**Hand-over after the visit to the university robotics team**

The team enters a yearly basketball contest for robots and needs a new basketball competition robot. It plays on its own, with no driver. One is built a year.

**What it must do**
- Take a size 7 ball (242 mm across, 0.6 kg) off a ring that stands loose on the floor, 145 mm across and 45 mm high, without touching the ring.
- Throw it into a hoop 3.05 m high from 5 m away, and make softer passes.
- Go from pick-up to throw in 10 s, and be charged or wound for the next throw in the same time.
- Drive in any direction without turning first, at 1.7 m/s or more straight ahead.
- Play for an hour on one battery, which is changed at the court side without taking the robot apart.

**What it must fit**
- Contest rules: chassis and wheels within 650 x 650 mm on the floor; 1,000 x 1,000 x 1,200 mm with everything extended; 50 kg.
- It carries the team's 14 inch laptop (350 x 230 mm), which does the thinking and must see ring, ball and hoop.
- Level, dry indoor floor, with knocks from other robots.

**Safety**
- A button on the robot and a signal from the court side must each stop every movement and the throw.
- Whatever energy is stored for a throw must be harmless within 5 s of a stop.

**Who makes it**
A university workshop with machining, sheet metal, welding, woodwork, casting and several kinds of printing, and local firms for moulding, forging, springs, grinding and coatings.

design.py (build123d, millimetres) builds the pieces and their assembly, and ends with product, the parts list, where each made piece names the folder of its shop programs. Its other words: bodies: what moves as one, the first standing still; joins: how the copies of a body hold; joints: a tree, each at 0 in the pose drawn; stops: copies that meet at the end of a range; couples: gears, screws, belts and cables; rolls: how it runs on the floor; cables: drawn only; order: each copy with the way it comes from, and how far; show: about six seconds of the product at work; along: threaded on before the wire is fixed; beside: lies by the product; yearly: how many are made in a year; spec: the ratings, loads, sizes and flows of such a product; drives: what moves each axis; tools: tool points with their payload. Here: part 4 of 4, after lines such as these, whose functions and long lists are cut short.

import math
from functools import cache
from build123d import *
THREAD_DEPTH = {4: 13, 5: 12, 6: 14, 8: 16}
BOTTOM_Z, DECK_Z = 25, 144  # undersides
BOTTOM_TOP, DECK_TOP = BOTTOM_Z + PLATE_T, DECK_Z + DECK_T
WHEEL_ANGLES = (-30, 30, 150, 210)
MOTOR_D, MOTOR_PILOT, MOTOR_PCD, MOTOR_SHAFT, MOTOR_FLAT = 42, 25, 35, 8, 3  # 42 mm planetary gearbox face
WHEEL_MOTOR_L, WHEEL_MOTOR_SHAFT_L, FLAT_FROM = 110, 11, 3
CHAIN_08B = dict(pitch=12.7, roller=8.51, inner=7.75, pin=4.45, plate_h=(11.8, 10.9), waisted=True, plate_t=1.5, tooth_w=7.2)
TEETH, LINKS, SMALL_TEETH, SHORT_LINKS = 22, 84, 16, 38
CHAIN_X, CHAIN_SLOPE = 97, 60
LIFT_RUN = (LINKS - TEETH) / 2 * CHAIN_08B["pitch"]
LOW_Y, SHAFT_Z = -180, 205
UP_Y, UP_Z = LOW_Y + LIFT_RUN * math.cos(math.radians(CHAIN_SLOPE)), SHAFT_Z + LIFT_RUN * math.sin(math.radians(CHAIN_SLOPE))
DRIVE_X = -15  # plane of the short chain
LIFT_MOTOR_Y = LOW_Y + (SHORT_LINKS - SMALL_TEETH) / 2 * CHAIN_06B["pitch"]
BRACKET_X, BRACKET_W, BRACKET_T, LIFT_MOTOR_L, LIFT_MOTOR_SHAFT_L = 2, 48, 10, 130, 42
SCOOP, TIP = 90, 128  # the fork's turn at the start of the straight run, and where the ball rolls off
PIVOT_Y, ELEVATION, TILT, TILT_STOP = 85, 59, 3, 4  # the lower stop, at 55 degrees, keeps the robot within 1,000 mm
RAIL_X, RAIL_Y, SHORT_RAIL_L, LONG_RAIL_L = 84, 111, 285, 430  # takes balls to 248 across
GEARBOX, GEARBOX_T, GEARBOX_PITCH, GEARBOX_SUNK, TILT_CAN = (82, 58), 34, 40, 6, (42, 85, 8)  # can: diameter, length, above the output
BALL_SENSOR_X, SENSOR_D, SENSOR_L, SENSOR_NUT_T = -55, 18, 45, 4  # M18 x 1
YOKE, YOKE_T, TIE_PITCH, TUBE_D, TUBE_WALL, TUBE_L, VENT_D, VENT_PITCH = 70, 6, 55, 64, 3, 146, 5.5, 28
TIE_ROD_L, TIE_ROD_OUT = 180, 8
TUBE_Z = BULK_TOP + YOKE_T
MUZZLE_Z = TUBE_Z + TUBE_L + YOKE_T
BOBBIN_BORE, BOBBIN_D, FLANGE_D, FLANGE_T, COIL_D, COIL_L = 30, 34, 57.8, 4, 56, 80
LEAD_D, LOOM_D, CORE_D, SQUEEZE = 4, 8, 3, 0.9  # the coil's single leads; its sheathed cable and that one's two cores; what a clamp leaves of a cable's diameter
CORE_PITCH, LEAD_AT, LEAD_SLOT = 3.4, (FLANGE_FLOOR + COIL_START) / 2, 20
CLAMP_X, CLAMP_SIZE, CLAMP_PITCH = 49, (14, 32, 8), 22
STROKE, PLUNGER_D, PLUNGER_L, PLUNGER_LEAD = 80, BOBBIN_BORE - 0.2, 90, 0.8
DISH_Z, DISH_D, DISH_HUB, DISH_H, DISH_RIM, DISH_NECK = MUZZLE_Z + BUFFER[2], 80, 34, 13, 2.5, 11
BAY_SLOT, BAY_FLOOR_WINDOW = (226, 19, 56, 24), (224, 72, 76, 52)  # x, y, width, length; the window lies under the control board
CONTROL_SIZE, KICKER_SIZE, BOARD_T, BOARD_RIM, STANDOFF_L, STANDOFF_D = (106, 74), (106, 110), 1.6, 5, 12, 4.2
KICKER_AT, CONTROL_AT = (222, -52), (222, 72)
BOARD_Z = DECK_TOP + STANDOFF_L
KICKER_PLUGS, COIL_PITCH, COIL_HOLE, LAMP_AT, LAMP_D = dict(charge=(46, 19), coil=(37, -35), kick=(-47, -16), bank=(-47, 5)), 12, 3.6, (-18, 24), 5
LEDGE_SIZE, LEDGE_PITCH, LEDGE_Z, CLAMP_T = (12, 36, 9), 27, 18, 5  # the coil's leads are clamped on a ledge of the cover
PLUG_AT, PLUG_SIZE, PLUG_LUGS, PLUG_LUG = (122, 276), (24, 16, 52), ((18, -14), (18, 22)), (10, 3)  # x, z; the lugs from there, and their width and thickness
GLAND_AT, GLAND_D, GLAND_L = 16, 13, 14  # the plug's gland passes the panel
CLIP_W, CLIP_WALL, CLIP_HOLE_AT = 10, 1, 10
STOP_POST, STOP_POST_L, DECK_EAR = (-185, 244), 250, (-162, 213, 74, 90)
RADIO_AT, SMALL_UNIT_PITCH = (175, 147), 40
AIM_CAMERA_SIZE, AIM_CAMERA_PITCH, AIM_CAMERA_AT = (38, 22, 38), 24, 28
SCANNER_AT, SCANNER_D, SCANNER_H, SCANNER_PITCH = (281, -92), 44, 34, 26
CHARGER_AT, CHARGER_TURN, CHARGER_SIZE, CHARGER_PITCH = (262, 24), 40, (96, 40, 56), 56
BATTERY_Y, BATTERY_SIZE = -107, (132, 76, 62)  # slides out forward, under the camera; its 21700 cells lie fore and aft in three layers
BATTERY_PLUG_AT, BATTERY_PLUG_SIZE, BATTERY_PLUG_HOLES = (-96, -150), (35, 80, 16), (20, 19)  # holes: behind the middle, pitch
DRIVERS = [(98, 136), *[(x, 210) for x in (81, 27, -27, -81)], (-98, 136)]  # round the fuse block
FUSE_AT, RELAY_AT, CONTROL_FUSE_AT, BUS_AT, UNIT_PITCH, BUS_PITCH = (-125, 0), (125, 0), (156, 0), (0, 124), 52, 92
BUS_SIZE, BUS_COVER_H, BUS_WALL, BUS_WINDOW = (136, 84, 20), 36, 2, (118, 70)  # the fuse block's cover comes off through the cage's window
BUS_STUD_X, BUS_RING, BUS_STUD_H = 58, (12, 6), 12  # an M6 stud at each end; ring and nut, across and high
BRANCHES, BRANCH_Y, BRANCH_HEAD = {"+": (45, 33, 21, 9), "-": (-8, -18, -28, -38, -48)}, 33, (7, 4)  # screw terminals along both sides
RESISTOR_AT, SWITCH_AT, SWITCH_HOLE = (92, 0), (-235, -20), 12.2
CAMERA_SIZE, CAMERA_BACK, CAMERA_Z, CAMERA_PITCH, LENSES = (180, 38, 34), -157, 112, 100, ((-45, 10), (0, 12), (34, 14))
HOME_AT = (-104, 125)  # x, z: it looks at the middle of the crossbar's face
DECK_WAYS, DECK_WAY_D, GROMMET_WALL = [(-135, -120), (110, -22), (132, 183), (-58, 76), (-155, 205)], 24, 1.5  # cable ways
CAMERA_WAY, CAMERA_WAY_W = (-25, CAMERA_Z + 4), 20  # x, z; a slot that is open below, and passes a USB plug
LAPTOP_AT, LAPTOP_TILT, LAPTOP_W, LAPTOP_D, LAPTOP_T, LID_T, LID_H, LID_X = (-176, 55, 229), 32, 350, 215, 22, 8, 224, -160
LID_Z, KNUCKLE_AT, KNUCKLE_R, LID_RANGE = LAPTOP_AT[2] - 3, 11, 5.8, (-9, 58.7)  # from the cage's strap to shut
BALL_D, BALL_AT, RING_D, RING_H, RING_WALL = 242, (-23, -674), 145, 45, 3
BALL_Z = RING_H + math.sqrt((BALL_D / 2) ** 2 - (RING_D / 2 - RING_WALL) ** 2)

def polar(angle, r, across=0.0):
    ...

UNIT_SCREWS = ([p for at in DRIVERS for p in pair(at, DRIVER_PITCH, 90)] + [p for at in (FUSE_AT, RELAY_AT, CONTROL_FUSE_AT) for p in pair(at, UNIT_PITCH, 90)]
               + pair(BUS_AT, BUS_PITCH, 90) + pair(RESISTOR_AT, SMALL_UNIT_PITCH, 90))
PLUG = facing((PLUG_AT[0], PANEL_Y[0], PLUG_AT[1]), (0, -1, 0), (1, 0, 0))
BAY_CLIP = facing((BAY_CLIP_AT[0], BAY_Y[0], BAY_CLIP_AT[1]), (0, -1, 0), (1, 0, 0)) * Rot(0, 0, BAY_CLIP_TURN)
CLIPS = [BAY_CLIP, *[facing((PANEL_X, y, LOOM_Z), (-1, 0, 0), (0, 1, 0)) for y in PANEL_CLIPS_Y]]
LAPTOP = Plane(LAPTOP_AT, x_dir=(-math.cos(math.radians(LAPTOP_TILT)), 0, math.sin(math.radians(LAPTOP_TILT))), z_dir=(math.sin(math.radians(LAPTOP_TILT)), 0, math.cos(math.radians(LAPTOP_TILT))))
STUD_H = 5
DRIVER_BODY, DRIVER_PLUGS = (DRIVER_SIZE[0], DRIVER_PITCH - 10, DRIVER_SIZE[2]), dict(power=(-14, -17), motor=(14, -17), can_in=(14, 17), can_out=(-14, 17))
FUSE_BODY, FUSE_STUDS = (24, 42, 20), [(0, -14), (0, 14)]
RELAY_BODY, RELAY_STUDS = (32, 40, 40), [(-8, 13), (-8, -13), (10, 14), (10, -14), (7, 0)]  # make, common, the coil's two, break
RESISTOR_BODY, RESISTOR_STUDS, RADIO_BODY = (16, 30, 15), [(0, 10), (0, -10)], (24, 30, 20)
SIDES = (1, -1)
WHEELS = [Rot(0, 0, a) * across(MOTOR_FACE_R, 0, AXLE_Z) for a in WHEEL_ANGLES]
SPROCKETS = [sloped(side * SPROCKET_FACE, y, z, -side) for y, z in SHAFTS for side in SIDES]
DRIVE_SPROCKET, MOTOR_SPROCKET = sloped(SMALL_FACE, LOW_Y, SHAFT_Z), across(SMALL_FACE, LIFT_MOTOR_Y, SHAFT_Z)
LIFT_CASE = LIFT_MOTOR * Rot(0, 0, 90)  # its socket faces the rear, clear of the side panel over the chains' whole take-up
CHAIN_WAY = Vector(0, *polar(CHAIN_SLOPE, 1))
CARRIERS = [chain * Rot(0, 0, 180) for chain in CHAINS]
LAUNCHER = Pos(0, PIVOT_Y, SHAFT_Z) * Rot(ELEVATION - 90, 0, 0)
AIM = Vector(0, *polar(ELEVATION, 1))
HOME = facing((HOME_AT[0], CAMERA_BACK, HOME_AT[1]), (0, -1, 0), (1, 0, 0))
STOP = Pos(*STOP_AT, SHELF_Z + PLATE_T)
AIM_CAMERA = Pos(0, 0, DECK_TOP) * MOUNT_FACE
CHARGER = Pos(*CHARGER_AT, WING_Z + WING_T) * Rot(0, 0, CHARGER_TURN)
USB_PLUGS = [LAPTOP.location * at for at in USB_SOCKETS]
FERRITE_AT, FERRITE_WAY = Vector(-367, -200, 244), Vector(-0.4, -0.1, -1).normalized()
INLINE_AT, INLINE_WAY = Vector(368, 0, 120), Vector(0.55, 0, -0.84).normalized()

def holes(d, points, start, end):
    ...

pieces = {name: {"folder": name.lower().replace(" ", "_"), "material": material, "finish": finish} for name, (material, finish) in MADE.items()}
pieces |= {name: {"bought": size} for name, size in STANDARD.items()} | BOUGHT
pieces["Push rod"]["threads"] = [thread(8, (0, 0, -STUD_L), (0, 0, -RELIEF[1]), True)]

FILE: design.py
pieces["Plunger"]["threads"] = holes(8, [(0, 0)], 0, -THREAD_DEPTH[8])


def each(name, *numbers):
    """Copies by their numbers; one range may stand for them."""
    return [f"{name}-{k}" for n in numbers for k in (n if isinstance(n, range) else [n])]


def first(name, count):
    return each(name, range(1, count + 1))


def ones(*names):
    return [f"{name}-1" for name in names]


def nth(name, k, size=1):
    """The k-th set of size copies, from 1."""
    return each(name, range((k - 1) * size + 1, k * size + 1))


# ======== Bodies and joins
FOUR = range(1, 5)
TURNS_WITH_WHEEL = ("Wheel axle", "Bearing spacer", "Coupling", "Wheel motor shaft", "Axle key", "Omni wheel", "Omni rollers", "Hub washer", "Hub screw")
bodies = {
    "frame": ["Bottom plate-1"],
    **{f"wheel {k}": [f"{name}-{k}" for name in TURNS_WITH_WHEEL] + nth("Wheel bearing inner", k, 2) + nth("Coupling set screw", k, 2) for k in FOUR},
    "lift rotor": ones("Lift motor shaft", "Motor sprocket", "Motor set screw", "Outboard bearing inner"),
    "lower shaft": ones("Lower shaft", "Drive sprocket", "Drive key", "Drive set screw") + [c for name in ("Drive circlip", "Shaft sleeve", "Sprocket", "Shaft key", "Sprocket set screw", "Bearing inner") for c in nth(name, 1, 2)],
    "upper shaft": ones("Upper shaft") + first("Sprocket circlip", 4) + [c for name in ("Sprocket", "Shaft key", "Sprocket set screw", "Bearing inner") for c in nth(name, 2, 2)],
    "fork": first("Carrier", 2) + first("Tine", 2) + first("Fork screw", 4) + ones("Crossbar"),
    "launcher": ones("Bulkhead", "Drive trunnion", "Trunnion", "Tilt key", "Tilt motor output", "Rear yoke", "Bobbin", "Coil", "Coil wrap", "Yoke tube", "Front yoke", "Guide bush")
    + ones("Buffer", "End buffer", "Lead guard", "Lead clamp", "Cage tie") + first("Cage screw", 6)
    + [c for name in ("Short rail", "Long rail", "Cage strap", "Rail cap", "Rail cap screw", "Landing pad", "Lead clamp screw") for c in first(name, 2)]
    + [c for name in ("Trunnion screw", "Rail screw", "Strap washer", "Strap screw", "Yoke rod", "Yoke nut", "Rail bracket", "Rail bracket screw") for c in first(name, 4)]
    + each("Slot nut", range(4, 14)) + each("Bearing inner", 5, 6) + each("Photo switch", 2) + each("Switch nut", 3, 4),
    "ram": ones("Plunger", "Push rod", "Dish", "Dish washer", "Dish screw"),
    "lid": ones("Laptop lid"),
    "stand": ones("Ball stand"),
    "ball": ones("Basketball"),
}
SEATS = first("Shaft support", 2) + first("Upright", 2) + first("Launcher stand", 2)
JOURNALS = 2 * ones("Upper shaft") + ones("Drive trunnion", "Trunnion")
joins = [
    *[[c, f"{host}-{k}", "press"] for k in FOUR for name, host in (("Wheel bearing outer", "Wheel block"), ("Wheel bearing inner", "Wheel axle")) for c in nth(name, k, 2)],
    *[[c, host, "press"] for c, host in zip(first("Bearing outer", 6) + each("Bearing inner", range(3, 7)), SEATS + JOURNALS)],
    *[[c, "Lower shaft-1", "glue"] for c in first("Bearing inner", 2)],  # retaining compound, since the sprockets slide over these seats
    *[[c, "Bay-1", "press"] for c in first("Standoff", 8) + ones("Clinch nut")],
    *[[c, "Kicker cover-1", "press"] for c in first("Cover insert", 4)],  # set with heat
    ["Fuse cover-1", "Fuse block-1", "snap"],
    ["Guide bush-1", "Front yoke-1", "press"], *[[c, "Bobbin-1", "linked"] for c in ones("Coil", "Coil wrap")],  # wound on it and varnished
    ["Outboard bearing outer-1", "Outboard pillar-1", "press"], ["Outboard bearing inner-1", "Lift motor shaft-1", "glue"], ["Tilt pin-1", "Launcher stand-1", "press"],
    ["Buffer-1", "Front yoke-1", "glue"], ["End buffer-1", "Guide bush-1", "glue"],
    *[[f"Landing pad-{k}", f"Long rail-{k}", "glue"] for k in (1, 2)],
    *[["Flag-1", c, "glue"] for c in first("Upright", 2)],
    *[[c, "Kicker board-1", "solder"] for c in first("Capacitor", 2)],
    *[[band, c, "tie"] for band in first("Battery strap", 2) for c in ones("Battery", "Bottom plate")],
    *[[tape, c, "glue"] for tape in first("Laptop tape", 2) for c in ones("Laptop tray", "Laptop base")],  # each half is glued on, and they hook into each other so that the laptop peels off
    *[[c, "Laptop base-1", "press"] for c in first("USB plug", 3)],  # held by the sockets' springs
]

# ======== Joints and drives
BACK = [-1, 0, 0]  # a positive turn carries the fork up and over
PICK_Y = -345  # where the ball lies on the tines
APPROACH = Vector(-BALL_AT[0], PICK_Y - BALL_AT[1], 0)
BALL_SWING = 2000


def hinge(name, moves, at, axis, **more):
    return {"name": name, "type": "hinge", "on": "frame", "moves": moves, "at": list(at), "axis": list(axis), **more}


joints = [
    *[hinge(f"wheel {k}", f"wheel {k}", at.position, (*polar(a, 1), 0)) for k, at, a in zip(FOUR, WHEELS, WHEEL_ANGLES)],
    hinge("lift rotor", "lift rotor", (DRIVE_X, LIFT_MOTOR_Y, SHAFT_Z), BACK),
    hinge("lower shaft", "lower shaft", (0, LOW_Y, SHAFT_Z), BACK),
    hinge("upper shaft", "upper shaft", (0, UP_Y, UP_Z), BACK),
    # The fork rides the chains: round the lower sprockets, up the straight run, and on round the upper sprockets.
    {"name": "lift", "type": "turn-slide", "on": "frame", "moves": "fork", "at": [0, LOW_Y, SHAFT_Z], "axis": list(CHAIN_WAY), "about": BACK,
     "range": {"slide": [0, LIFT_RUN], "turn": [0, TIP]}, "after": {"lift.turn": SCOOP}},
    hinge("elevation", "launcher", LAUNCHER.position, (1, 0, 0), range=[-TILT_STOP, TILT_STOP]),
    {"name": "ram", "type": "slide", "on": "launcher", "moves": "ram", "at": list((LAUNCHER * Pos(0, 0, MUZZLE_Z)).position), "axis": list(AIM), "range": [0, STROKE]},
    hinge("laptop lid", "lid", (LID_X - KNUCKLE_AT, LAPTOP_AT[1], LID_Z), (0, -1, 0), range=list(LID_RANGE), holds_by=ones("Laptop lid", "Laptop base")),
    {"name": "stand", "type": "slide", "on": "frame", "moves": "stand", "at": [*BALL_AT, 0], "axis": list(APPROACH.normalized()), "range": [0, APPROACH.length], "loose": True},
    {"name": "ball", "type": "turn-slide", "on": "stand", "moves": "ball", "at": [*BALL_AT, BALL_Z - BALL_SWING], "axis": [0, 0, 1], "about": BACK,
     "range": {"slide": [0, 1200], "turn": [-3, 32]}, "after": {"ball.slide": 1200}, "loose": True},
]
couples = [
    {"follows": "lift rotor", "drive": "lower shaft", "between": ones("Motor sprocket", "Drive sprocket"), "belt": "Drive chain-1"},
    *[{"follows": "upper shaft", "drive": "lower shaft", "between": each("Sprocket", k + 2, k), "belt": f"Chain-{k}"} for k in (1, 2)],
    {"follows": "lower shaft", "drive": "lift.turn", "between": ones("Sprocket", "Carrier"), "belt": "Chain-1"},
    {"follows": "lower shaft", "drive": "lift.slide", "ratio": 360 / (TEETH * CHAIN_08B["pitch"]), "between": ["Sprocket-2", "Carrier-2"], "belt": "Chain-2"},
]
# The throw: 54 J into a ram of 0.6 kg and the ball give 9.4 m/s, at 62 degrees a height of 4 m; a shorter pulse gives a pass. The ram's weight brings it back.
# The drivers ramp the wheels at 0.3 g, since two of them lift at 0.5 g, and take the fork round the upper sprockets at 250 degrees a second at most.
drives = [
    *[{"joint": f"wheel {k}", "by": [f"Wheel motor-{k}", f"Wheel motor shaft-{k}"], "rated": 2.5, "peak": 6, "speed": 1560} for k in FOUR],  # 260 rpm: 2 m/s straight ahead
    {"joint": "lift.slide", "by": ones("Lift motor", "Lift motor shaft"), "rated": 134, "peak": 270, "speed": 275, "brake": True},  # 6 N m at 59 rpm
    {"joint": "elevation", "by": ones("Tilt motor", "Tilt motor output"), "rated": 15, "peak": 30, "speed": 72, "brake": True},
    {"joint": "ram", "by": ones("Coil", "Plunger"), "rated": 680, "peak": 1000, "speed": 9400},  # mean and peak of one 18 ms pulse, not a steady force
]


# ======== Cables
def on_bodies(points):
    """A point lies on the frame; (body, point) on another body."""
    stops = [(p[0], Vector(p[1])) if isinstance(p, tuple) and isinstance(p[0], str) else ("frame", Vector(p)) for p in points]
    return stops, [(b[1] - a[1]).normalized() for a, b in zip(stops, stops[1:])]


def cable(d, colour, through):
    return {"d": d, "finish": f"{colour} plastic", "through": [[body, list(p), list(way)] for body, p, way in through]}


def lead(d, colour, *points):
    """A cable that hangs in a smooth curve through its points."""
    stops, legs = on_bodies(points)
    ways = [legs[0], *[(a + b).normalized() for a, b in zip(legs, legs[1:])], legs[-1]]
    return cable(d, colour, [(*stop, way) for stop, way in zip(stops, ways)])


def laid(d, colour, *corners):
    """A cable in straight runs, with bends of three diameters' radius at its corners."""
    stops, legs = on_bodies(corners)
    bends = []
    for (body, p), a, b in zip(stops[1:], legs, legs[1:]):
        half = math.radians(a.get_angle(b) / 2)
        reach, cut = 3 * d * math.tan(half), 3 * d * (1 / math.cos(half) - 1)
        bends += [(body, p - a * reach, a), (body, p + (b - a).normalized() * cut, (a + b).normalized()), (body, p + b * reach, b)]
    return cable(d, colour, [(*stops[0], legs[0]), *bends, (*stops[-1], legs[-1])])


def on_launcher(x, y, z):
    return "launcher", (LAUNCHER * Pos(x, y, z)).position


def rise(point, high=14):
    """A terminal that faces up, and the straight above it."""
    return [Vector(point), Vector(point) + Vector(0, 0, high)]


def drop(point, high=14):
    return rise(point, high)[::-1]


def level(z, start, *corners):
    """From a terminal straight to the height z, along it through corners in plan, and straight to the last."""
    return [start, *[(*tuple(p)[:2], z) for p in (start, *corners)], corners[-1]]


def stud(at, body, offset):
    return at[0] + offset[0], at[1] + offset[1], BOTTOM_TOP + body[2] + STUD_H


def driver_plug(k, name):
    return stud(DRIVERS[k], DRIVER_BODY, DRIVER_PLUGS[name])


def bus_stud(side, z):
    """A main lead leaves the plus stud (side 1) or the minus stud forward, and rises to the height z."""
    x, low = BUS_AT[0] + side * BUS_STUD_X, BOTTOM_TOP + BUS_SIZE[2] + BUS_RING[1] / 2
    knee = BUS_AT[1] - BUS_SIZE[1] / 2 - 3 * MAIN_D
    return [(x, BUS_AT[1] - BUS_RING[0] / 2, low), (x, knee, low), (x, knee, z)]


def branch(pole, k, row, z):
    """A lead leaves a screw of the rear row (1) or the front one, passes under the cover's skirt, and rises to the height z."""
    x, low = BUS_AT[0] + BRANCHES[pole][k], BOTTOM_TOP + BUS_SIZE[2] + BRANCH_HEAD[1] / 2
    knee = BUS_AT[1] + row * (BUS_SIZE[1] / 2 + 6)
    return [(x, BUS_AT[1] + row * (BRANCH_Y + BRANCH_HEAD[0] / 2), low), (x, knee, low), (x, knee, z)]


def relay(k):
    return stud(RELAY_AT, RELAY_BODY, RELAY_STUDS[k])


def beside(terminal):
    """Where a second ring lies on a stud."""
    return Vector(terminal) - Vector(0, 0, STUD_H / 2)


def battery_plug(end, side, z):
    """A lead leaves the pack's half (end -1) or the robot's, and rises to the height z."""
    x, y, low = BATTERY_PLUG_AT[0] + 8 * side, BATTERY_PLUG_AT[1] + end * BATTERY_PLUG_SIZE[1] / 2, BOTTOM_TOP + BATTERY_PLUG_SIZE[2] / 2
    return [(x, y, low), (x, y + 19 * end, low), (x, y + 19 * end, z)]


def motor_socket(place, length):
    return (place * Pos(0, MOTOR_D / 2 + 5, 7 - length)).position


def lift_lead(start, end, knee):
    """Rearward from the lift motor's socket, slanting down to the height knee, and straight through the deck."""
    return [start, (start.X, end.Y, start.Z), (end.X, end.Y, knee), end]


CONTROL_PLUGS = dict(supply=(-36, -29), relay=(-24, -29), can=(-11, -29), home=(2, -29), ball=(15, -29), range=(29, -29), brake=(-36, 29), stop=(-24, 29),
                     radio=(-10, 29), bank=(9, 29), kick=(25, 29), charge=(37, 29))
NANO_AT, SIGNAL_PLUG_H, POWER_PLUG_H = (27, 4), 7, 12

NANO_USB = (CONTROL_AT[0] + NANO_AT[0] + 22, CONTROL_AT[1] + NANO_AT[1], BOARD_Z + BOARD_T + 4)


def control(name):
    return CONTROL_AT[0] + CONTROL_PLUGS[name][0], CONTROL_AT[1] + CONTROL_PLUGS[name][1], BOARD_Z + BOARD_T + SIGNAL_PLUG_H


def kicker(name, high=SIGNAL_PLUG_H):
    return Vector(KICKER_AT[0] + KICKER_PLUGS[name][0], KICKER_AT[1] + KICKER_PLUGS[name][1], BOARD_Z + BOARD_T + high)


def coil_pad(side):
    """Up from a solder pad, out through the cover's wall, and along its ledge."""
    pad = kicker("coil", 0) + Vector(0, side * COIL_PITCH / 2, 0)
    return [pad + Vector(x, 0, z) for x, z in ((0, 0), (0, 3), (4.4, LEDGE_Z - 4.4), (15, LEDGE_Z), (19, LEDGE_Z), (26, LEDGE_Z), (30, LEDGE_Z), (34, LEDGE_Z))]


def in_clip(clip, side, *along):
    return [(clip * Pos(k, side * LEAD_D / 2, LOOM_D / 2 + CLIP_WALL)).position for k in along]


def slot_place(k):
    """The bay's slot takes two rows of six cables, the rear row first."""
    return BAY_SLOT[0] + 8 * (k % 6 - 2.5), BAY_SLOT[1] + (5 if k < 6 else -5)


def through_slot(k, name, low, high=184, side=0):
    """From the height low, up through the slot and over to a plug on the control board."""
    shift = Vector(1.25 * side, 0, 0)
    return level(high, Vector(*slot_place(k), low) + shift, Vector(control(name)) + shift)


def charger(x, y, z):
    return (CHARGER * Pos(x, y, z)).position


RED, BLACK, ORANGE, BLUE, GREY = "#c01818", "black", "#e07838", "#2a78b0", "grey"
SWITCH_STUDS = [(SWITCH_AT[0] + side * 9, SWITCH_AT[1], DECK_Z - 22 - STUD_H) for side in SIDES]
FUSE_IN, FUSE_OUT, CONTROL_FUSE_OUT, CONTROL_FUSE_IN = (stud(at, FUSE_BODY, p) for at in (FUSE_AT, CONTROL_FUSE_AT) for p in FUSE_STUDS)
RESISTOR_ENDS = [stud(RESISTOR_AT, RESISTOR_BODY, p) for p in RESISTOR_STUDS]
LIFT_SOCKET, TILT_SOCKET = motor_socket(LIFT_CASE, LIFT_MOTOR_L), (*DECK_WAYS[2], SHAFT_Z + TILT_CAN[2] - TILT_CAN[0] / 2)
WHEEL_LEADS = ((3, 122), (2, 113), (5, 113), (4, 122))  # driver, and the height of the run
DRIVER_LEADS = ((-1, 0, 1), (1, 0, 0), (1, 1, 1), (1, 2, 2), (1, 3, 4), (-1, 3, 4))  # for each driver: its row on the fuse block, its fused and its negative terminal
MAIN_D, MOTOR_LEAD_D = 6, 8  # 10 mm2 silicone wire; hybrid cable 2 x 1.5 + 4 x 0.14 mm2, with the encoder's cores screened
# Rails
#   25.9 V, 60 A fused: battery, its plug, fuse, main switch, power relay, fuse block; from there the six drivers (15 A fuses) and the charger (5 A fuse, 3 A).
#   At their peaks the wheels take 4 x 11 A, the lift 6 A and the tilt 5 A: 58 A with the charger.
#   25.9 V, 1 A, taken ahead of the relay through a 2 A fuse: control board, radio stop, relay coil, lift brake.
#   Radio stop and stop button, in series, feed relay coil and brake and arm the kicker. If either opens, the relay cuts the drivers and the charger off
#   and lays them on the brake resistor, which stops the wheels; the lift's brake falls in, the trigger is dead and the bank is dumped.
#   5 V, 1 A, from the control board's converter: processor, CAN, gyro, range sensor, the kicker's trigger.
#   380 V DC, 0.2 A, isolated, from the charger in a sheathed cable of its own, through a fuse and a diode: two capacitors (320 J).
#   Not armed, the capacitors fall under 60 V in 3 s.
#   The laptop runs on its own battery and feeds both cameras over USB.
# Consumers
#   Wheel motors 1 to 4 with their encoders: drivers 4, 3, 6 and 5. Tilt motor and encoder: driver 2. Lift motor and encoder: driver 1. One hybrid cable each.
#   The drivers hang on one CAN line from the control board. Brake, relay, charger enable and trigger are its outputs;
#   the stop circuit, the two switches, the range sensor and the bank's two reports (live, ready) are its inputs.
#   The home switch sees the crossbar come; the lift then creeps onto the fork stop, where its encoder is zeroed. The ball switch is set to 230 mm; while it sees no ball, the control board gives no trigger.
cables = [
    # Main supply
    *[laid(MAIN_D, colour, *battery_plug(-1, side, 76), *[(x, BATTERY_Y - 14 - 6 * side, 76) for x in (BATTERY_PLUG_AT[0] + 8 * side, -BATTERY_SIZE[0] / 2)]) for side, colour in ((-1, RED), (1, BLACK))],
    laid(MAIN_D, RED, *battery_plug(1, -1, 92), (*FUSE_IN[:2], 92), FUSE_IN),
    laid(MAIN_D, RED, *level(97, FUSE_OUT, SWITCH_STUDS[0])),
    laid(MAIN_D, RED, *rise(SWITCH_STUDS[1], -29), (-200, -32, 88), (-140, -44, 101), (84, -44, 101), *drop(relay(0), 26)),
    laid(MAIN_D, RED, *rise(relay(1), 19), *bus_stud(1, 94)[::-1]),
    laid(MAIN_D, BLACK, *battery_plug(1, 1, 94), (-76, -58, 94), (-18, -56, 94), (-18, 34, 94), *bus_stud(-1, 94)[::-1]),
    laid(3, RED, *level(85, relay(4), RESISTOR_ENDS[1])),
    laid(3, BLACK, *rise(RESISTOR_ENDS[0], 38), *branch("-", 0, -1, 88)[::-1]),
    *[laid(3, colour, *branch(pole, terminal, row, z), *drop(plug + Vector(0, shift, 0), z - plug.Z))
      for k, (row, plus, minus) in enumerate(DRIVER_LEADS) for plug in [Vector(driver_plug(k, "power"))]
      for pole, terminal, colour, shift, z in (("+", plus, RED, -1.7, 71), ("-", minus, BLACK, 1.7, 79))],
    # Motors
    *[laid(MOTOR_LEAD_D, BLACK, *level(z, motor_socket(at, WHEEL_MOTOR_L), driver_plug(k, "motor"))) for at, (k, z) in zip(WHEELS, WHEEL_LEADS)],
    laid(MOTOR_LEAD_D, BLACK, *lift_lead(LIFT_SOCKET, Vector(*DECK_WAYS[1], 113), 166), *drop(driver_plug(0, "motor"), 56)),
    laid(MOTOR_LEAD_D, BLACK, TILT_SOCKET, (*DECK_WAYS[2], 122), *drop(driver_plug(1, "motor"), 18)),
    # Control board
    laid(4.5, RED, beside(relay(0)), (130, 36, 73), *drop(CONTROL_FUSE_IN, 18)),
    laid(2, RED, *rise(CONTROL_FUSE_OUT, 57), (198, 6, 112), *through_slot(0, "supply", 112, side=1)),
    laid(2, BLACK, *branch("-", 3, -1, 104), (197, 38, 104), *through_slot(0, "supply", 104, side=-1)),
    *[laid(2, colour, *rise(relay(k), 41), (200 + side, 2 - 2 * side, 116), *through_slot(1, "relay", 116, side=side)) for k, side, colour in ((2, -1, RED), (3, 1, BLACK))],
    laid(2.5, GREY, *rise(driver_plug(0, "can_in"), 27), (126, 120, 84), (140, 80, 118), (200, 41, 118), *through_slot(2, "can", 118)),
    *[laid(2.5, GREY, *level(z, driver_plug(a, "can_out"), *by, driver_plug(b, "can_in"))) for a, b, z, *by in ((0, 1, 66, (114, 190)), (1, 2, 66), (2, 3, 66), (3, 4, 66), (4, 5, 66, (-110, 190)))],
    laid(3, BLACK, (HOME * Pos(0, 0, -15)).position, (HOME_AT[0], -70, HOME_AT[1]), (150, -50, 121), (208, -2, 121), *through_slot(3, "home", 121)),
    laid(3, BLACK, on_launcher(BALL_SENSOR_X, 0, -15), on_launcher(BALL_SENSOR_X, 0, -34), (*DECK_WAYS[3], 158), (*DECK_WAYS[3], 130), (30, 86, 130), (200, 46, 130), *through_slot(4, "ball", 130)),
    laid(2.5, GREY, *rise(charger(24, 10, CHARGER_SIZE[2])), *through_slot(5, "charge", 121, 194)),  # 5 V enable, at the charger's low-voltage end
    laid(2.5, BLACK, *lift_lead(LIFT_SOCKET + Vector(3, 0, -6), Vector(*DECK_WAYS[1], 128) + Vector(6, -4, 0), 162), (192, 4, 128), *through_slot(6, "brake", 128, 190)),
    laid(3, BLACK, *rise((STOP * Pos(0, 0, -38)).position, -20), *level(166, (-197, STOP_POST[1], 320), (-197, DECK_WAYS[4][1]), (*DECK_WAYS[4], 134)),
         (-110, 94, 134), (110, 94, 134), (166, -8, 134), (196, -4, 134), *through_slot(7, "stop", 134, 190)),
    laid(3, BLACK, (SCANNER_AT[0] - 11, SCANNER_AT[1] + 19, 39), (244, -5, 39), (196, -10, 39), (196, -10, 111), *through_slot(10, "range", 111, 189)),
    laid(3, BLACK, *level(198, (*RADIO_AT, DECK_TOP + RADIO_BODY[2] + STUD_H), control("radio"))),
    # Charger, kicker board and coil
    *[lead(3, colour, *rise(charger(38, side * 2, CHARGER_SIZE[2]), 10), (314, 26 + 1.6 * side, 140), (334, 6 + 1.6 * side, 154), *[INLINE_AT + INLINE_WAY * k + Vector(0, 1.6 * side, 0) for k in (-28, -22, 22, 28)], (381, 1.6 * side, 81), (358, 1.6 * side, 72),
           (318, 1.6 * side, 68), (272, -16 + 1.6 * side, 58), (238, -36 + 1.6 * side, 58), (208, -28 + 1.6 * side, 66), (165, -32 + 1.6 * side, 96), (96, -34 + 1.6 * side, 109), (66 + 1.6 * side, 12 + side, 103),
           (48 + side, 44 + side, 99 + 2.5 * side), *[Vector(branch(pole, k, -1, 0)[0]) + Vector(p) for p in (*over, (0, -18, 24), (0, -15, 10), (0, -10, 2.6), (0, -3, 0), (0, 0, 0))])
      for side, colour, pole, k, over in ((-1, RED, "+", 1, []), (1, BLACK, "-", 2, [(40, -31, 47), (10, -25, 42)]))],
    laid(6, GREY, *rise(charger(-38, -8, CHARGER_SIZE[2]), 19), *level(204, (287, 0, 126), kicker("charge", POWER_PLUG_H))),
    lead(1.5, BLACK, *rise(control("kick"), 22), (204, 108, 226), (178, 106, 248), (192, 104, 263), (227, 102, 264), (242, 100, 283), (226, 98, 292), (174, 92, 258), (164, 40, 226), (166, -44, 212), *drop(kicker("kick"), 24)),
    lead(4, RED, *rise(control("bank"), 24), (204, 92, 224), (170, 76, 248), (166, 66, 276), (166, 43, 289), (166, 6, 258), (171, -34, 234), *drop(kicker("bank"), 26)),
    *[lead(LEAD_D, colour, *coil_pad(side), (305 + 3 * side, -91 + 5 * side, 180), (311 + 3 * side, -103 + 2 * side, 173), (303 + 2 * side, -118, 164 - 2 * side), (285 + side, -121, 160 - 2.2 * side), (268 - side, -120, 166 - 2.2 * side),
           *in_clip(BAY_CLIP, side, -12, -5, 5, 12), (193, -121, 217 - 2.5 * side), (146 - 2 * side, -121, 241 - 2.5 * side),
           (PLUG * Pos(-3 * side, 8 - PLUG_SIZE[2] / 2, PLUG_SIZE[1])).position) for side, colour in ((1, RED), (-1, ORANGE))],
    # Behind the panel it is one sheathed cable, held in two clips, with a free bow to the launcher's clamp; its two cores end on the winding's start and finish.
    laid(LOOM_D, RED, *[(PLUG * Pos(0, GLAND_AT, -GLAND_L - k)).position for k in (0, 12)], *in_clip(CLIPS[1], 0, -24), *in_clip(CLIPS[2], 0, 40),
         *[on_launcher(CLAMP_X + k, 0, TUBE_Z + LEAD_AT) for k in (19, -CLAMP_SIZE[0] / 2)]),
    *[laid(CORE_D, RED, *[on_launcher(x, side * CORE_PITCH / 2, TUBE_Z + LEAD_AT) for x in (CLAMP_X - CLAMP_SIZE[0] / 2, end / 2)]) for side, end in ((1, BOBBIN_D), (-1, COIL_D - CORE_D))],
    # Laptop
    lead(4, BLUE, (USB_PLUGS[0] * Pos(0, 0, 24)).position, (USB_PLUGS[0] * Pos(0, 0, 38)).position, (-347, -188, 292), *[FERRITE_AT + FERRITE_WAY * k for k in (-22, -12, 12, 22)], (-381, -200, 188), (-356, -200, 152), (-305, -200, 147), (-232, -192, 168),
         (-182, -162, 188), (-152, -132, 184), (-139, -124, 160), (-132, -122, 136), (-90, -92, 131), (60, -58, 134), (170, -36, 134), (226, -4, 130), (245, 13, 144), (*slot_place(11), 162), (256, 15, 182), (286, 22, 184), (304, 54, 172), Vector(NANO_USB) + Vector(14, 0, 0), NANO_USB),
    lead(4, BLACK, (USB_PLUGS[1] * Pos(0, 0, 24)).position, (USB_PLUGS[1] * Pos(0, 0, 30)).position, (-318, -164, 300), (-316, -170, 278), (-313, -170, 232), (-288, -170, 213), (-218, -166, 212), (-172, -142, 200), (-140, -116, 180), (-134, -115, 158), (-132, -115, 132),
         (-90, -110, 112), (-40, -124, 114), (CAMERA_WAY[0], -144, CAMERA_WAY[1]), (CAMERA_WAY[0], CAMERA_BACK, CAMERA_WAY[1])),
    lead(4, BLACK, (USB_PLUGS[2] * Pos(0, 0, 24)).position, (USB_PLUGS[2] * Pos(0, 0, 30)).position, (-272, 276, 271), (-262, 284, 246), (-226, 278, 186), (-170, 264, 160), (-110, 245, 154), (-66, 240, 157),
         *[(AIM_CAMERA * Pos(-AIM_CAMERA_SIZE[0] / 2 - k, 0, AIM_CAMERA_SIZE[1] / 2)).position for k in (14, 0)]),
]


# ======== Order of assembly
ABOVE, BELOW, RIGHT, LEFT, FRONT, REAR = (0, 0, 1), (0, 0, -1), (1, 0, 0), (-1, 0, 0), (0, -1, 0), (0, 1, 0)
ENDS = (RIGHT, LEFT)


def put(copies, way=ABOVE, travel=30):
    return {"put": copies, "from": list(way), "travel": travel}


def start(name):
    return {"put": [name]}


def group(name, steps, way=ABOVE, travel=60):
    return [{"group": name, "steps": steps}, put([f"@{name}"], way, travel)]


def axis(place, way=(0, 0, 1)):
    return (place * Pos(way)).position - place.position


def bearing(k, name="Bearing"):
    return [f"{name} outer-{k}", f"{name} inner-{k}"]


def wheel_unit(k):
    out = axis(WHEELS[k - 1])
    return group(f"wheel unit {k}", [
        start(f"Wheel block-{k}"),
        put(bearing(2 * k - 1, "Wheel bearing"), out, 30), put(nth("Wheel axle", k), -out, 95),
        put(nth("Bearing spacer", k), out, 55), put(bearing(2 * k, "Wheel bearing"), out, 45), put(nth("Coupling", k), -out, 30),
        put(nth("Wheel motor", k) + nth("Wheel motor shaft", k), -out, 25),
        put(nth("Bearing washer", k, 4), out, 45), put(nth("Wheel motor screw", k, 4), out, 70),
        put(nth("Coupling set screw", k, 2), ABOVE, 25), put(nth("Axle key", k)),
        put(nth("Omni wheel", k) + nth("Omni rollers", k), out, 45),
        put(nth("Hub washer", k), out), put(nth("Hub screw", k), out),
    ], ABOVE, 60)


def clip_on(name, k):
    return {"put": nth(name, k), "in_place": "opened"}


def fit_sprocket(k):
    key_way = axis(SPROCKETS[k - 1], REAR)
    return [put(nth("Shaft key", k), key_way), put(nth("Sprocket", k), ENDS[(k - 1) % 2], 90), put(nth("Sprocket set screw", k), key_way)]


def pillar(name, k, number, travel, *more):
    """A pillar takes its bearing, and is pushed onto its shaft."""
    return group(f"{name} {k}".lower(), [start(f"{name}-{k}"), put(bearing(number), ENDS[k % 2], 12), *more], ENDS[k - 1], travel)


lower_unit = [
    start("Lower shaft-1"), clip_on("Drive circlip", 2), put(ones("Drive key"), axis(DRIVE_SPROCKET, REAR)), put(ones("Drive sprocket"), LEFT, 170), clip_on("Drive circlip", 1),
    put(ones("Drive set screw"), axis(DRIVE_SPROCKET, REAR)),
    *fit_sprocket(1), *fit_sprocket(2), *[put(nth("Shaft sleeve", k), ENDS[k - 1], 65) for k in (1, 2)],
    *[step for k, stop in ((1, "Right fork stop"), (2, "Fork stop")) for step in pillar("Shaft support", k, k, 15, put(ones(stop), ENDS[k % 2]), put(nth("Fork stop screw", k, 2), ENDS[k % 2]))],
]
mast = [
    start("Upper shaft-1"), *pillar("Upright", 1, 3, 70), put(ones("Mast tie", "Mast web"), LEFT), put(each("Tie screw", 1) + each("Web screw", 1, 2), RIGHT),
    *pillar("Upright", 2, 4, 70), put(each("Tie screw", 2) + each("Web screw", 3, 4), LEFT),
    *[step for k in (1, 2) for step in (clip_on("Sprocket circlip", 2 * k - 1), *fit_sprocket(k + 2), clip_on("Sprocket circlip", 2 * k))],
]
lift_drive = [
    start("Motor bracket-1"), put(ones("Lift motor", "Lift motor shaft"), RIGHT, 40), put(first("Lift motor screw", 4), LEFT),
    put(ones("Motor sprocket"), LEFT), put(ones("Motor set screw")),
    *group("outboard", [start("Outboard pillar-1"), put(bearing(1, "Outboard bearing"), RIGHT, 10)], LEFT, 12),
    put(ones("Motor slide"), BELOW), put(first("Bracket screw", 4), BELOW),
]
CAGE_SIDE = axis(LAUNCHER, REAR)
launcher = [
    start("Bulkhead-1"), put(ones("Drive trunnion"), RIGHT), put(ones("Trunnion"), LEFT), *[put(nth("Trunnion screw", k, 2), ENDS[k - 1]) for k in (1, 2)],
    put(each("Photo switch", 2), AIM, 50), put(each("Switch nut", 3), AIM), put(each("Switch nut", 4), -AIM),
    put(ones("Rear yoke"), AIM),
    *group("coil", [start("Bobbin-1"), *[{"put": [c], "in_place": "wound"} for c in ones("Coil", "Coil wrap")]], AIM, 20),
    put(ones("Yoke tube"), AIM, TUBE_L + 5), put(ones("Lead guard"), RIGHT), put(ones("Lead clamp"), AIM), put(first("Lead clamp screw", 2), AIM, 35),
    *group("muzzle", [start("Front yoke-1"), put(ones("Guide bush"), -AIM), put(ones("End buffer"), -AIM), put(ones("Buffer"), AIM)], AIM, 60),
    put(first("Yoke rod", 4), AIM, TIE_ROD_L),
    *group("plunger", [start("Plunger-1"), put(ones("Push rod"), AIM, 15)], -AIM, 215), put(first("Yoke nut", 4), AIM),  # the ram must slide freely once they are tight
    put(ones("Dish"), AIM, 15), put(ones("Dish washer"), AIM), put(ones("Dish screw"), AIM),
    put(first("Short rail", 2) + first("Long rail", 2), AIM), put(first("Rail screw", 4), -AIM),
    put(each("Slot nut", range(4, 14)), AIM, LONG_RAIL_L), put(first("Rail bracket", 4), AIM), put(first("Rail bracket screw", 4), AIM),
    put(each("Cage screw", 1, 2), CAGE_SIDE, 45), put(each("Cage screw", 3, 4), -CAGE_SIDE, 45), put(ones("Cage tie"), CAGE_SIDE), put(each("Cage screw", 5, 6), CAGE_SIDE),
    *[step for k in (1, 2) for step in (put(nth("Cage strap", k), ENDS[k - 1]), put(nth("Strap washer", k, 2), ENDS[k - 1]), put(nth("Strap screw", k, 2), ENDS[k - 1]))],
    put(first("Rail cap", 2), AIM), put(first("Rail cap screw", 2), AIM, 40), put(first("Landing pad", 2), -CAGE_SIDE, 10),
    *pillar("Launcher stand", 1, 5, 45, put(ones("Tilt pin"), LEFT)), *pillar("Launcher stand", 2, 6, 15),
    put(ones("Tilt key"), AIM, 8), put(ones("Tilt motor", "Tilt motor output"), RIGHT, 35), put(first("Tilt motor screw", 4), RIGHT, 40),
]
camera = [
    start("Camera hanger-1"), put(ones("Depth camera"), FRONT), put(each("Camera screw", 1, 2), REAR),
    put(each("Photo switch", 1), FRONT), put(each("Switch nut", 1), FRONT, 35), put(each("Switch nut", 2), REAR, 35),
]
LEADING = axis(CARRIERS[0], FRONT)
fork = [start("Crossbar-1"), put(first("Carrier", 2), LEADING), put(first("Tine", 2), -CHAIN_WAY), put(first("Fork screw", 4), LEADING, 32)]
deck = [
    start("Deck-1"), put(first("Deck grommet", len(DECK_WAYS)), ABOVE, 10), put(ones("Keel"), BELOW), put(first("Keel screw", 2)),
    put(ones("Radio stop")), put(each("Unit screw", len(UNIT_SCREWS) + 1, len(UNIT_SCREWS) + 2)),
    *group("aiming camera", [start("Camera mount-1"), put(ones("Aiming camera"), axis(AIM_CAMERA)), put(each("Mount screw", 1, 2), -axis(AIM_CAMERA))]), put(each("Mount screw", 3, 4)),
    put(first("Jack block", 2)), put(first("Jack block screw", 4)), put(first("Jack screw", 2), REAR),
    *group("camera", camera, BELOW, 20), put(each("Camera screw", 3, 4), BELOW),
    put(ones("Main switch"), BELOW, 35), put(ones("Main switch nut")),
    put(ones("Side panel")), put(each("Panel screw", 1, 2)),
    *group("launcher", launcher, ABOVE, 200), put(each("Foot screw", range(5, 9)), BELOW), put(each("Cable clip", 2, 3), LEFT), put(each("Clip screw", 2, 3), LEFT),
    *group("mast", mast, ABOVE, 60), put(each("Foot screw", FOUR), BELOW),
    {"group": "lift drive", "steps": lift_drive}, {"put": ["@lift drive"], "path": [[0, 0, 7], [-60, 0, 0], [0, 0, 90]]}, put(first("Slide washer", 4)), put(first("Slide screw", 4)),
    *group("lower shaft", lower_unit), put(first("Tension washer", 6), BELOW), put(first("Support screw", 6), BELOW),
    *group("fork", fork, FRONT, 110),
    # The joining links' long pins go through the carriers; then the jack screws tension the chains, and the supports are clamped.
    *[{"put": copies, "in_place": "threaded"} for copies in (["Drive chain-1"], ["Chain-1"], ["Chain-2", "Stop pin-1"])],
    put(ones("Stop post")), put(each("Post screw", 13), BELOW), put(each("Slot nut", 3), ABOVE, STOP_POST_L), put(each("Gusset", 3)), put(each("Gusset screw", 6)), put(each("Gusset screw", 3), FRONT, 15),
    put(ones("Stop shelf")), put(each("Post screw", 14)), put(ones("Stop button"), ABOVE, 45), put(ones("Stop button nut"), BELOW, 40),
]
wing = [
    start("Wing-1"), put(ones("Guard block", "Range sensor"), BELOW), put(ones("Wing cover")), put(first("Guard screw", 2) + first("Wing unit screw", 2)),
    put(ones("Charger")), put(each("Wing unit screw", 3, 4), BELOW),
]
order = [
    start("Bottom plate-1"),
    *[step for k in FOUR for step in wheel_unit(k)], put(first("Block screw", 8), BELOW),
    put(first("Wheel arch", 4), ABOVE, 110), put(first("Arch screw", 8)), put(first("Skid", 4), BELOW), put(first("Skid screw", 4), BELOW),
    put(first("Post", 6)), put(first("Post screw", 6), BELOW), put(each("Slot nut", 1, 2), ABOVE, 100),
    put(first("Gusset", 2)), put(each("Gusset screw", 4, 5)), *[put(nth("Gusset screw", k), ENDS[k - 1], 15) for k in (1, 2)],
    put(first("Motor driver", 6) + ones("Fuse holder", "Power relay", "Control fuse", "Fuse block", "Brake resistor")), put(first("Unit screw", len(UNIT_SCREWS))), put(ones("Fuse cover")),
    put(ones("Battery plug")), put(first("Battery plug screw", 2)),
    put(first("Wing spacer", 3)), *group("wing", wing), put(first("Wing screw", 3), BELOW),
    *group("deck", deck, ABOVE, 150), put(each("Post screw", range(7, 11)), ABOVE, 300), put(each("Post screw", 11, 12)), put(each("Block screw", 9, 10), BELOW),
    *group("bay", [start("Bay-1"), put(first("Standoff", 8), BELOW, 15), put(ones("Clinch nut"), REAR)], ABOVE, 100),
    put(each("Panel screw", 3, 4, 5)), put(ones("Bay grommet"), ABOVE, 12),
    *group("kicker", [start("Kicker board-1"), put(first("Capacitor", 2))], ABOVE, 100),
    # The coil's leads are drawn through the cover's wall before they get their plug.
    *group("cover", [start("Kicker cover-1"), put(each("Cover insert", 1, 2), ABOVE, 8), put(each("Cover insert", 3, 4), REAR, 8)], ABOVE, 115), put(first("Cover screw", 4)),
    put(ones("Board clamp")), put(each("Clamp screw", 1, 2)), put(ones("Can clamp"), REAR), put(each("Clamp screw", 3, 4), REAR),
    put(ones("Control board"), ABOVE, 100), put(first("Board screw", 4)),
    put(ones("Coil plug"), FRONT, 20), put(first("Plug screw", 2), FRONT), put(ones("Cable clip"), FRONT), put(ones("Clip screw"), FRONT),
    put(ones("Laptop tray")), put(each("Panel screw", 6, 7)), put(first("Laptop tape", 2), LAPTOP.z_dir, 10),
    put(ones("Laptop base", "Laptop lid"), ABOVE, 100), put(first("USB plug", 2), FRONT), put(each("USB plug", 3), REAR),
    put(ones("Flag"), FRONT, 5), put(ones("Ferrite", "Inline plug")),
    put(ones("Battery"), FRONT, 190), *[{"put": [band], "in_place": "tied"} for band in first("Battery strap", 2)],
    put(ones("Ball stand")), put(ones("Basketball")),
]


# ======== Show
def ball_at(y, z):
    """The ball's two values for its centre at y, z, once the robot has driven up."""
    turn = math.asin((y - PICK_Y) / BALL_SWING)
    return {"ball.turn": math.degrees(turn), "ball.slide": z - BALL_Z + BALL_SWING * (1 - math.cos(turn))}


def on_fork(turn, run, seat=(156, 86)):
    """The fork's values, with the ball in its crook."""
    y, z = polar(180 + CHAIN_SLOPE - turn, seat[0], -seat[1])
    return {"lift.turn": turn, "lift.slide": run, **ball_at(LOW_Y + run * CHAIN_WAY.Y + y, SHAFT_Z + run * CHAIN_WAY.Z + z)}


def in_cage(along):
    y, z = polar(ELEVATION + TILT, DISH_Z + DISH_H + BALL_D / 2 + 1 + along)
    return ball_at(PIVOT_Y + y, SHAFT_Z + z)


def steady(move, seconds):
    return {"move": move, "seconds": seconds, "steady": True}


# The cage is raised to take the ball: only then is it downhill all the way from the fork, over the caps and onto the dish.
show = [
    {"move": {"roll": APPROACH.length, "stand": APPROACH.length, "elevation": TILT}, "seconds": 1.0},
    *[steady(on_fork(turn, 0), 0.1) for turn in range(15, SCOOP + 1, 15)],
    steady(on_fork(SCOOP, LIFT_RUN), 1.45),
    steady(on_fork(SCOOP + 12, LIFT_RUN), 0.2),
    steady(ball_at(75, 682) | {"lift.turn": SCOOP + 24}, 0.2), steady(ball_at(165, 644) | {"lift.turn": TIP}, 0.15),
    steady(ball_at(235, 600), 0.1), steady(in_cage(100), 0.08), steady(in_cage(0) | {"lift.turn": SCOOP}, 0.25),
    {"move": {"lift.slide": 0}, "seconds": 1.45},
    {"move": {"lift.turn": 0}, "seconds": 0.4},
    steady(in_cage(STROKE) | {"ram": STROKE}, 0.1), steady(in_cage(300), 0.15), steady(in_cage(560) | {"ram": 0}, 0.25),
]

product = {
    "name": "Basketball competition robot",
    "yearly": 1,
    "pieces": pieces,
    "bodies": bodies,
    "joins": joins,
    "joints": joints,
    "stops": [
        {"joint": "ram", "at": 0, "between": ones("Dish", "Buffer")}, {"joint": "ram", "at": STROKE, "between": ones("Plunger", "End buffer")},
        *[{"joint": "elevation", "at": side * TILT_STOP, "between": ones("Drive trunnion", "Tilt pin")} for side in SIDES],
        {"joint": "lift.turn", "at": 0, "between": ["Carrier-2", "Fork stop-1"]}, {"joint": "lift.turn", "at": 0, "between": ones("Carrier", "Right fork stop")},
    ],
    "couples": couples,
    "drives": drives,
    "tools": [{"on": "Tine-1", "at": [0, PICK_Y, 100], "payload_kg": 0.6}, {"on": "Dish-1", "at": list((LAUNCHER * Pos(0, 0, DISH_Z + DISH_H + BALL_D / 2)).position), "payload_kg": 0.6}],
    "rolls": {"along": list(-APPROACH.normalized()), "wheels": [[f"wheel {k}", f"Omni rollers-{k}"] for k in FOUR]},
    "cables": cables,
    "order": order,
    "show": show,
    "beside": ones("Ball stand", "Basketball"),
    "spec": {"grams": 28700, "volts": 25.9, "watts": 220, "run_hours": 1},
}
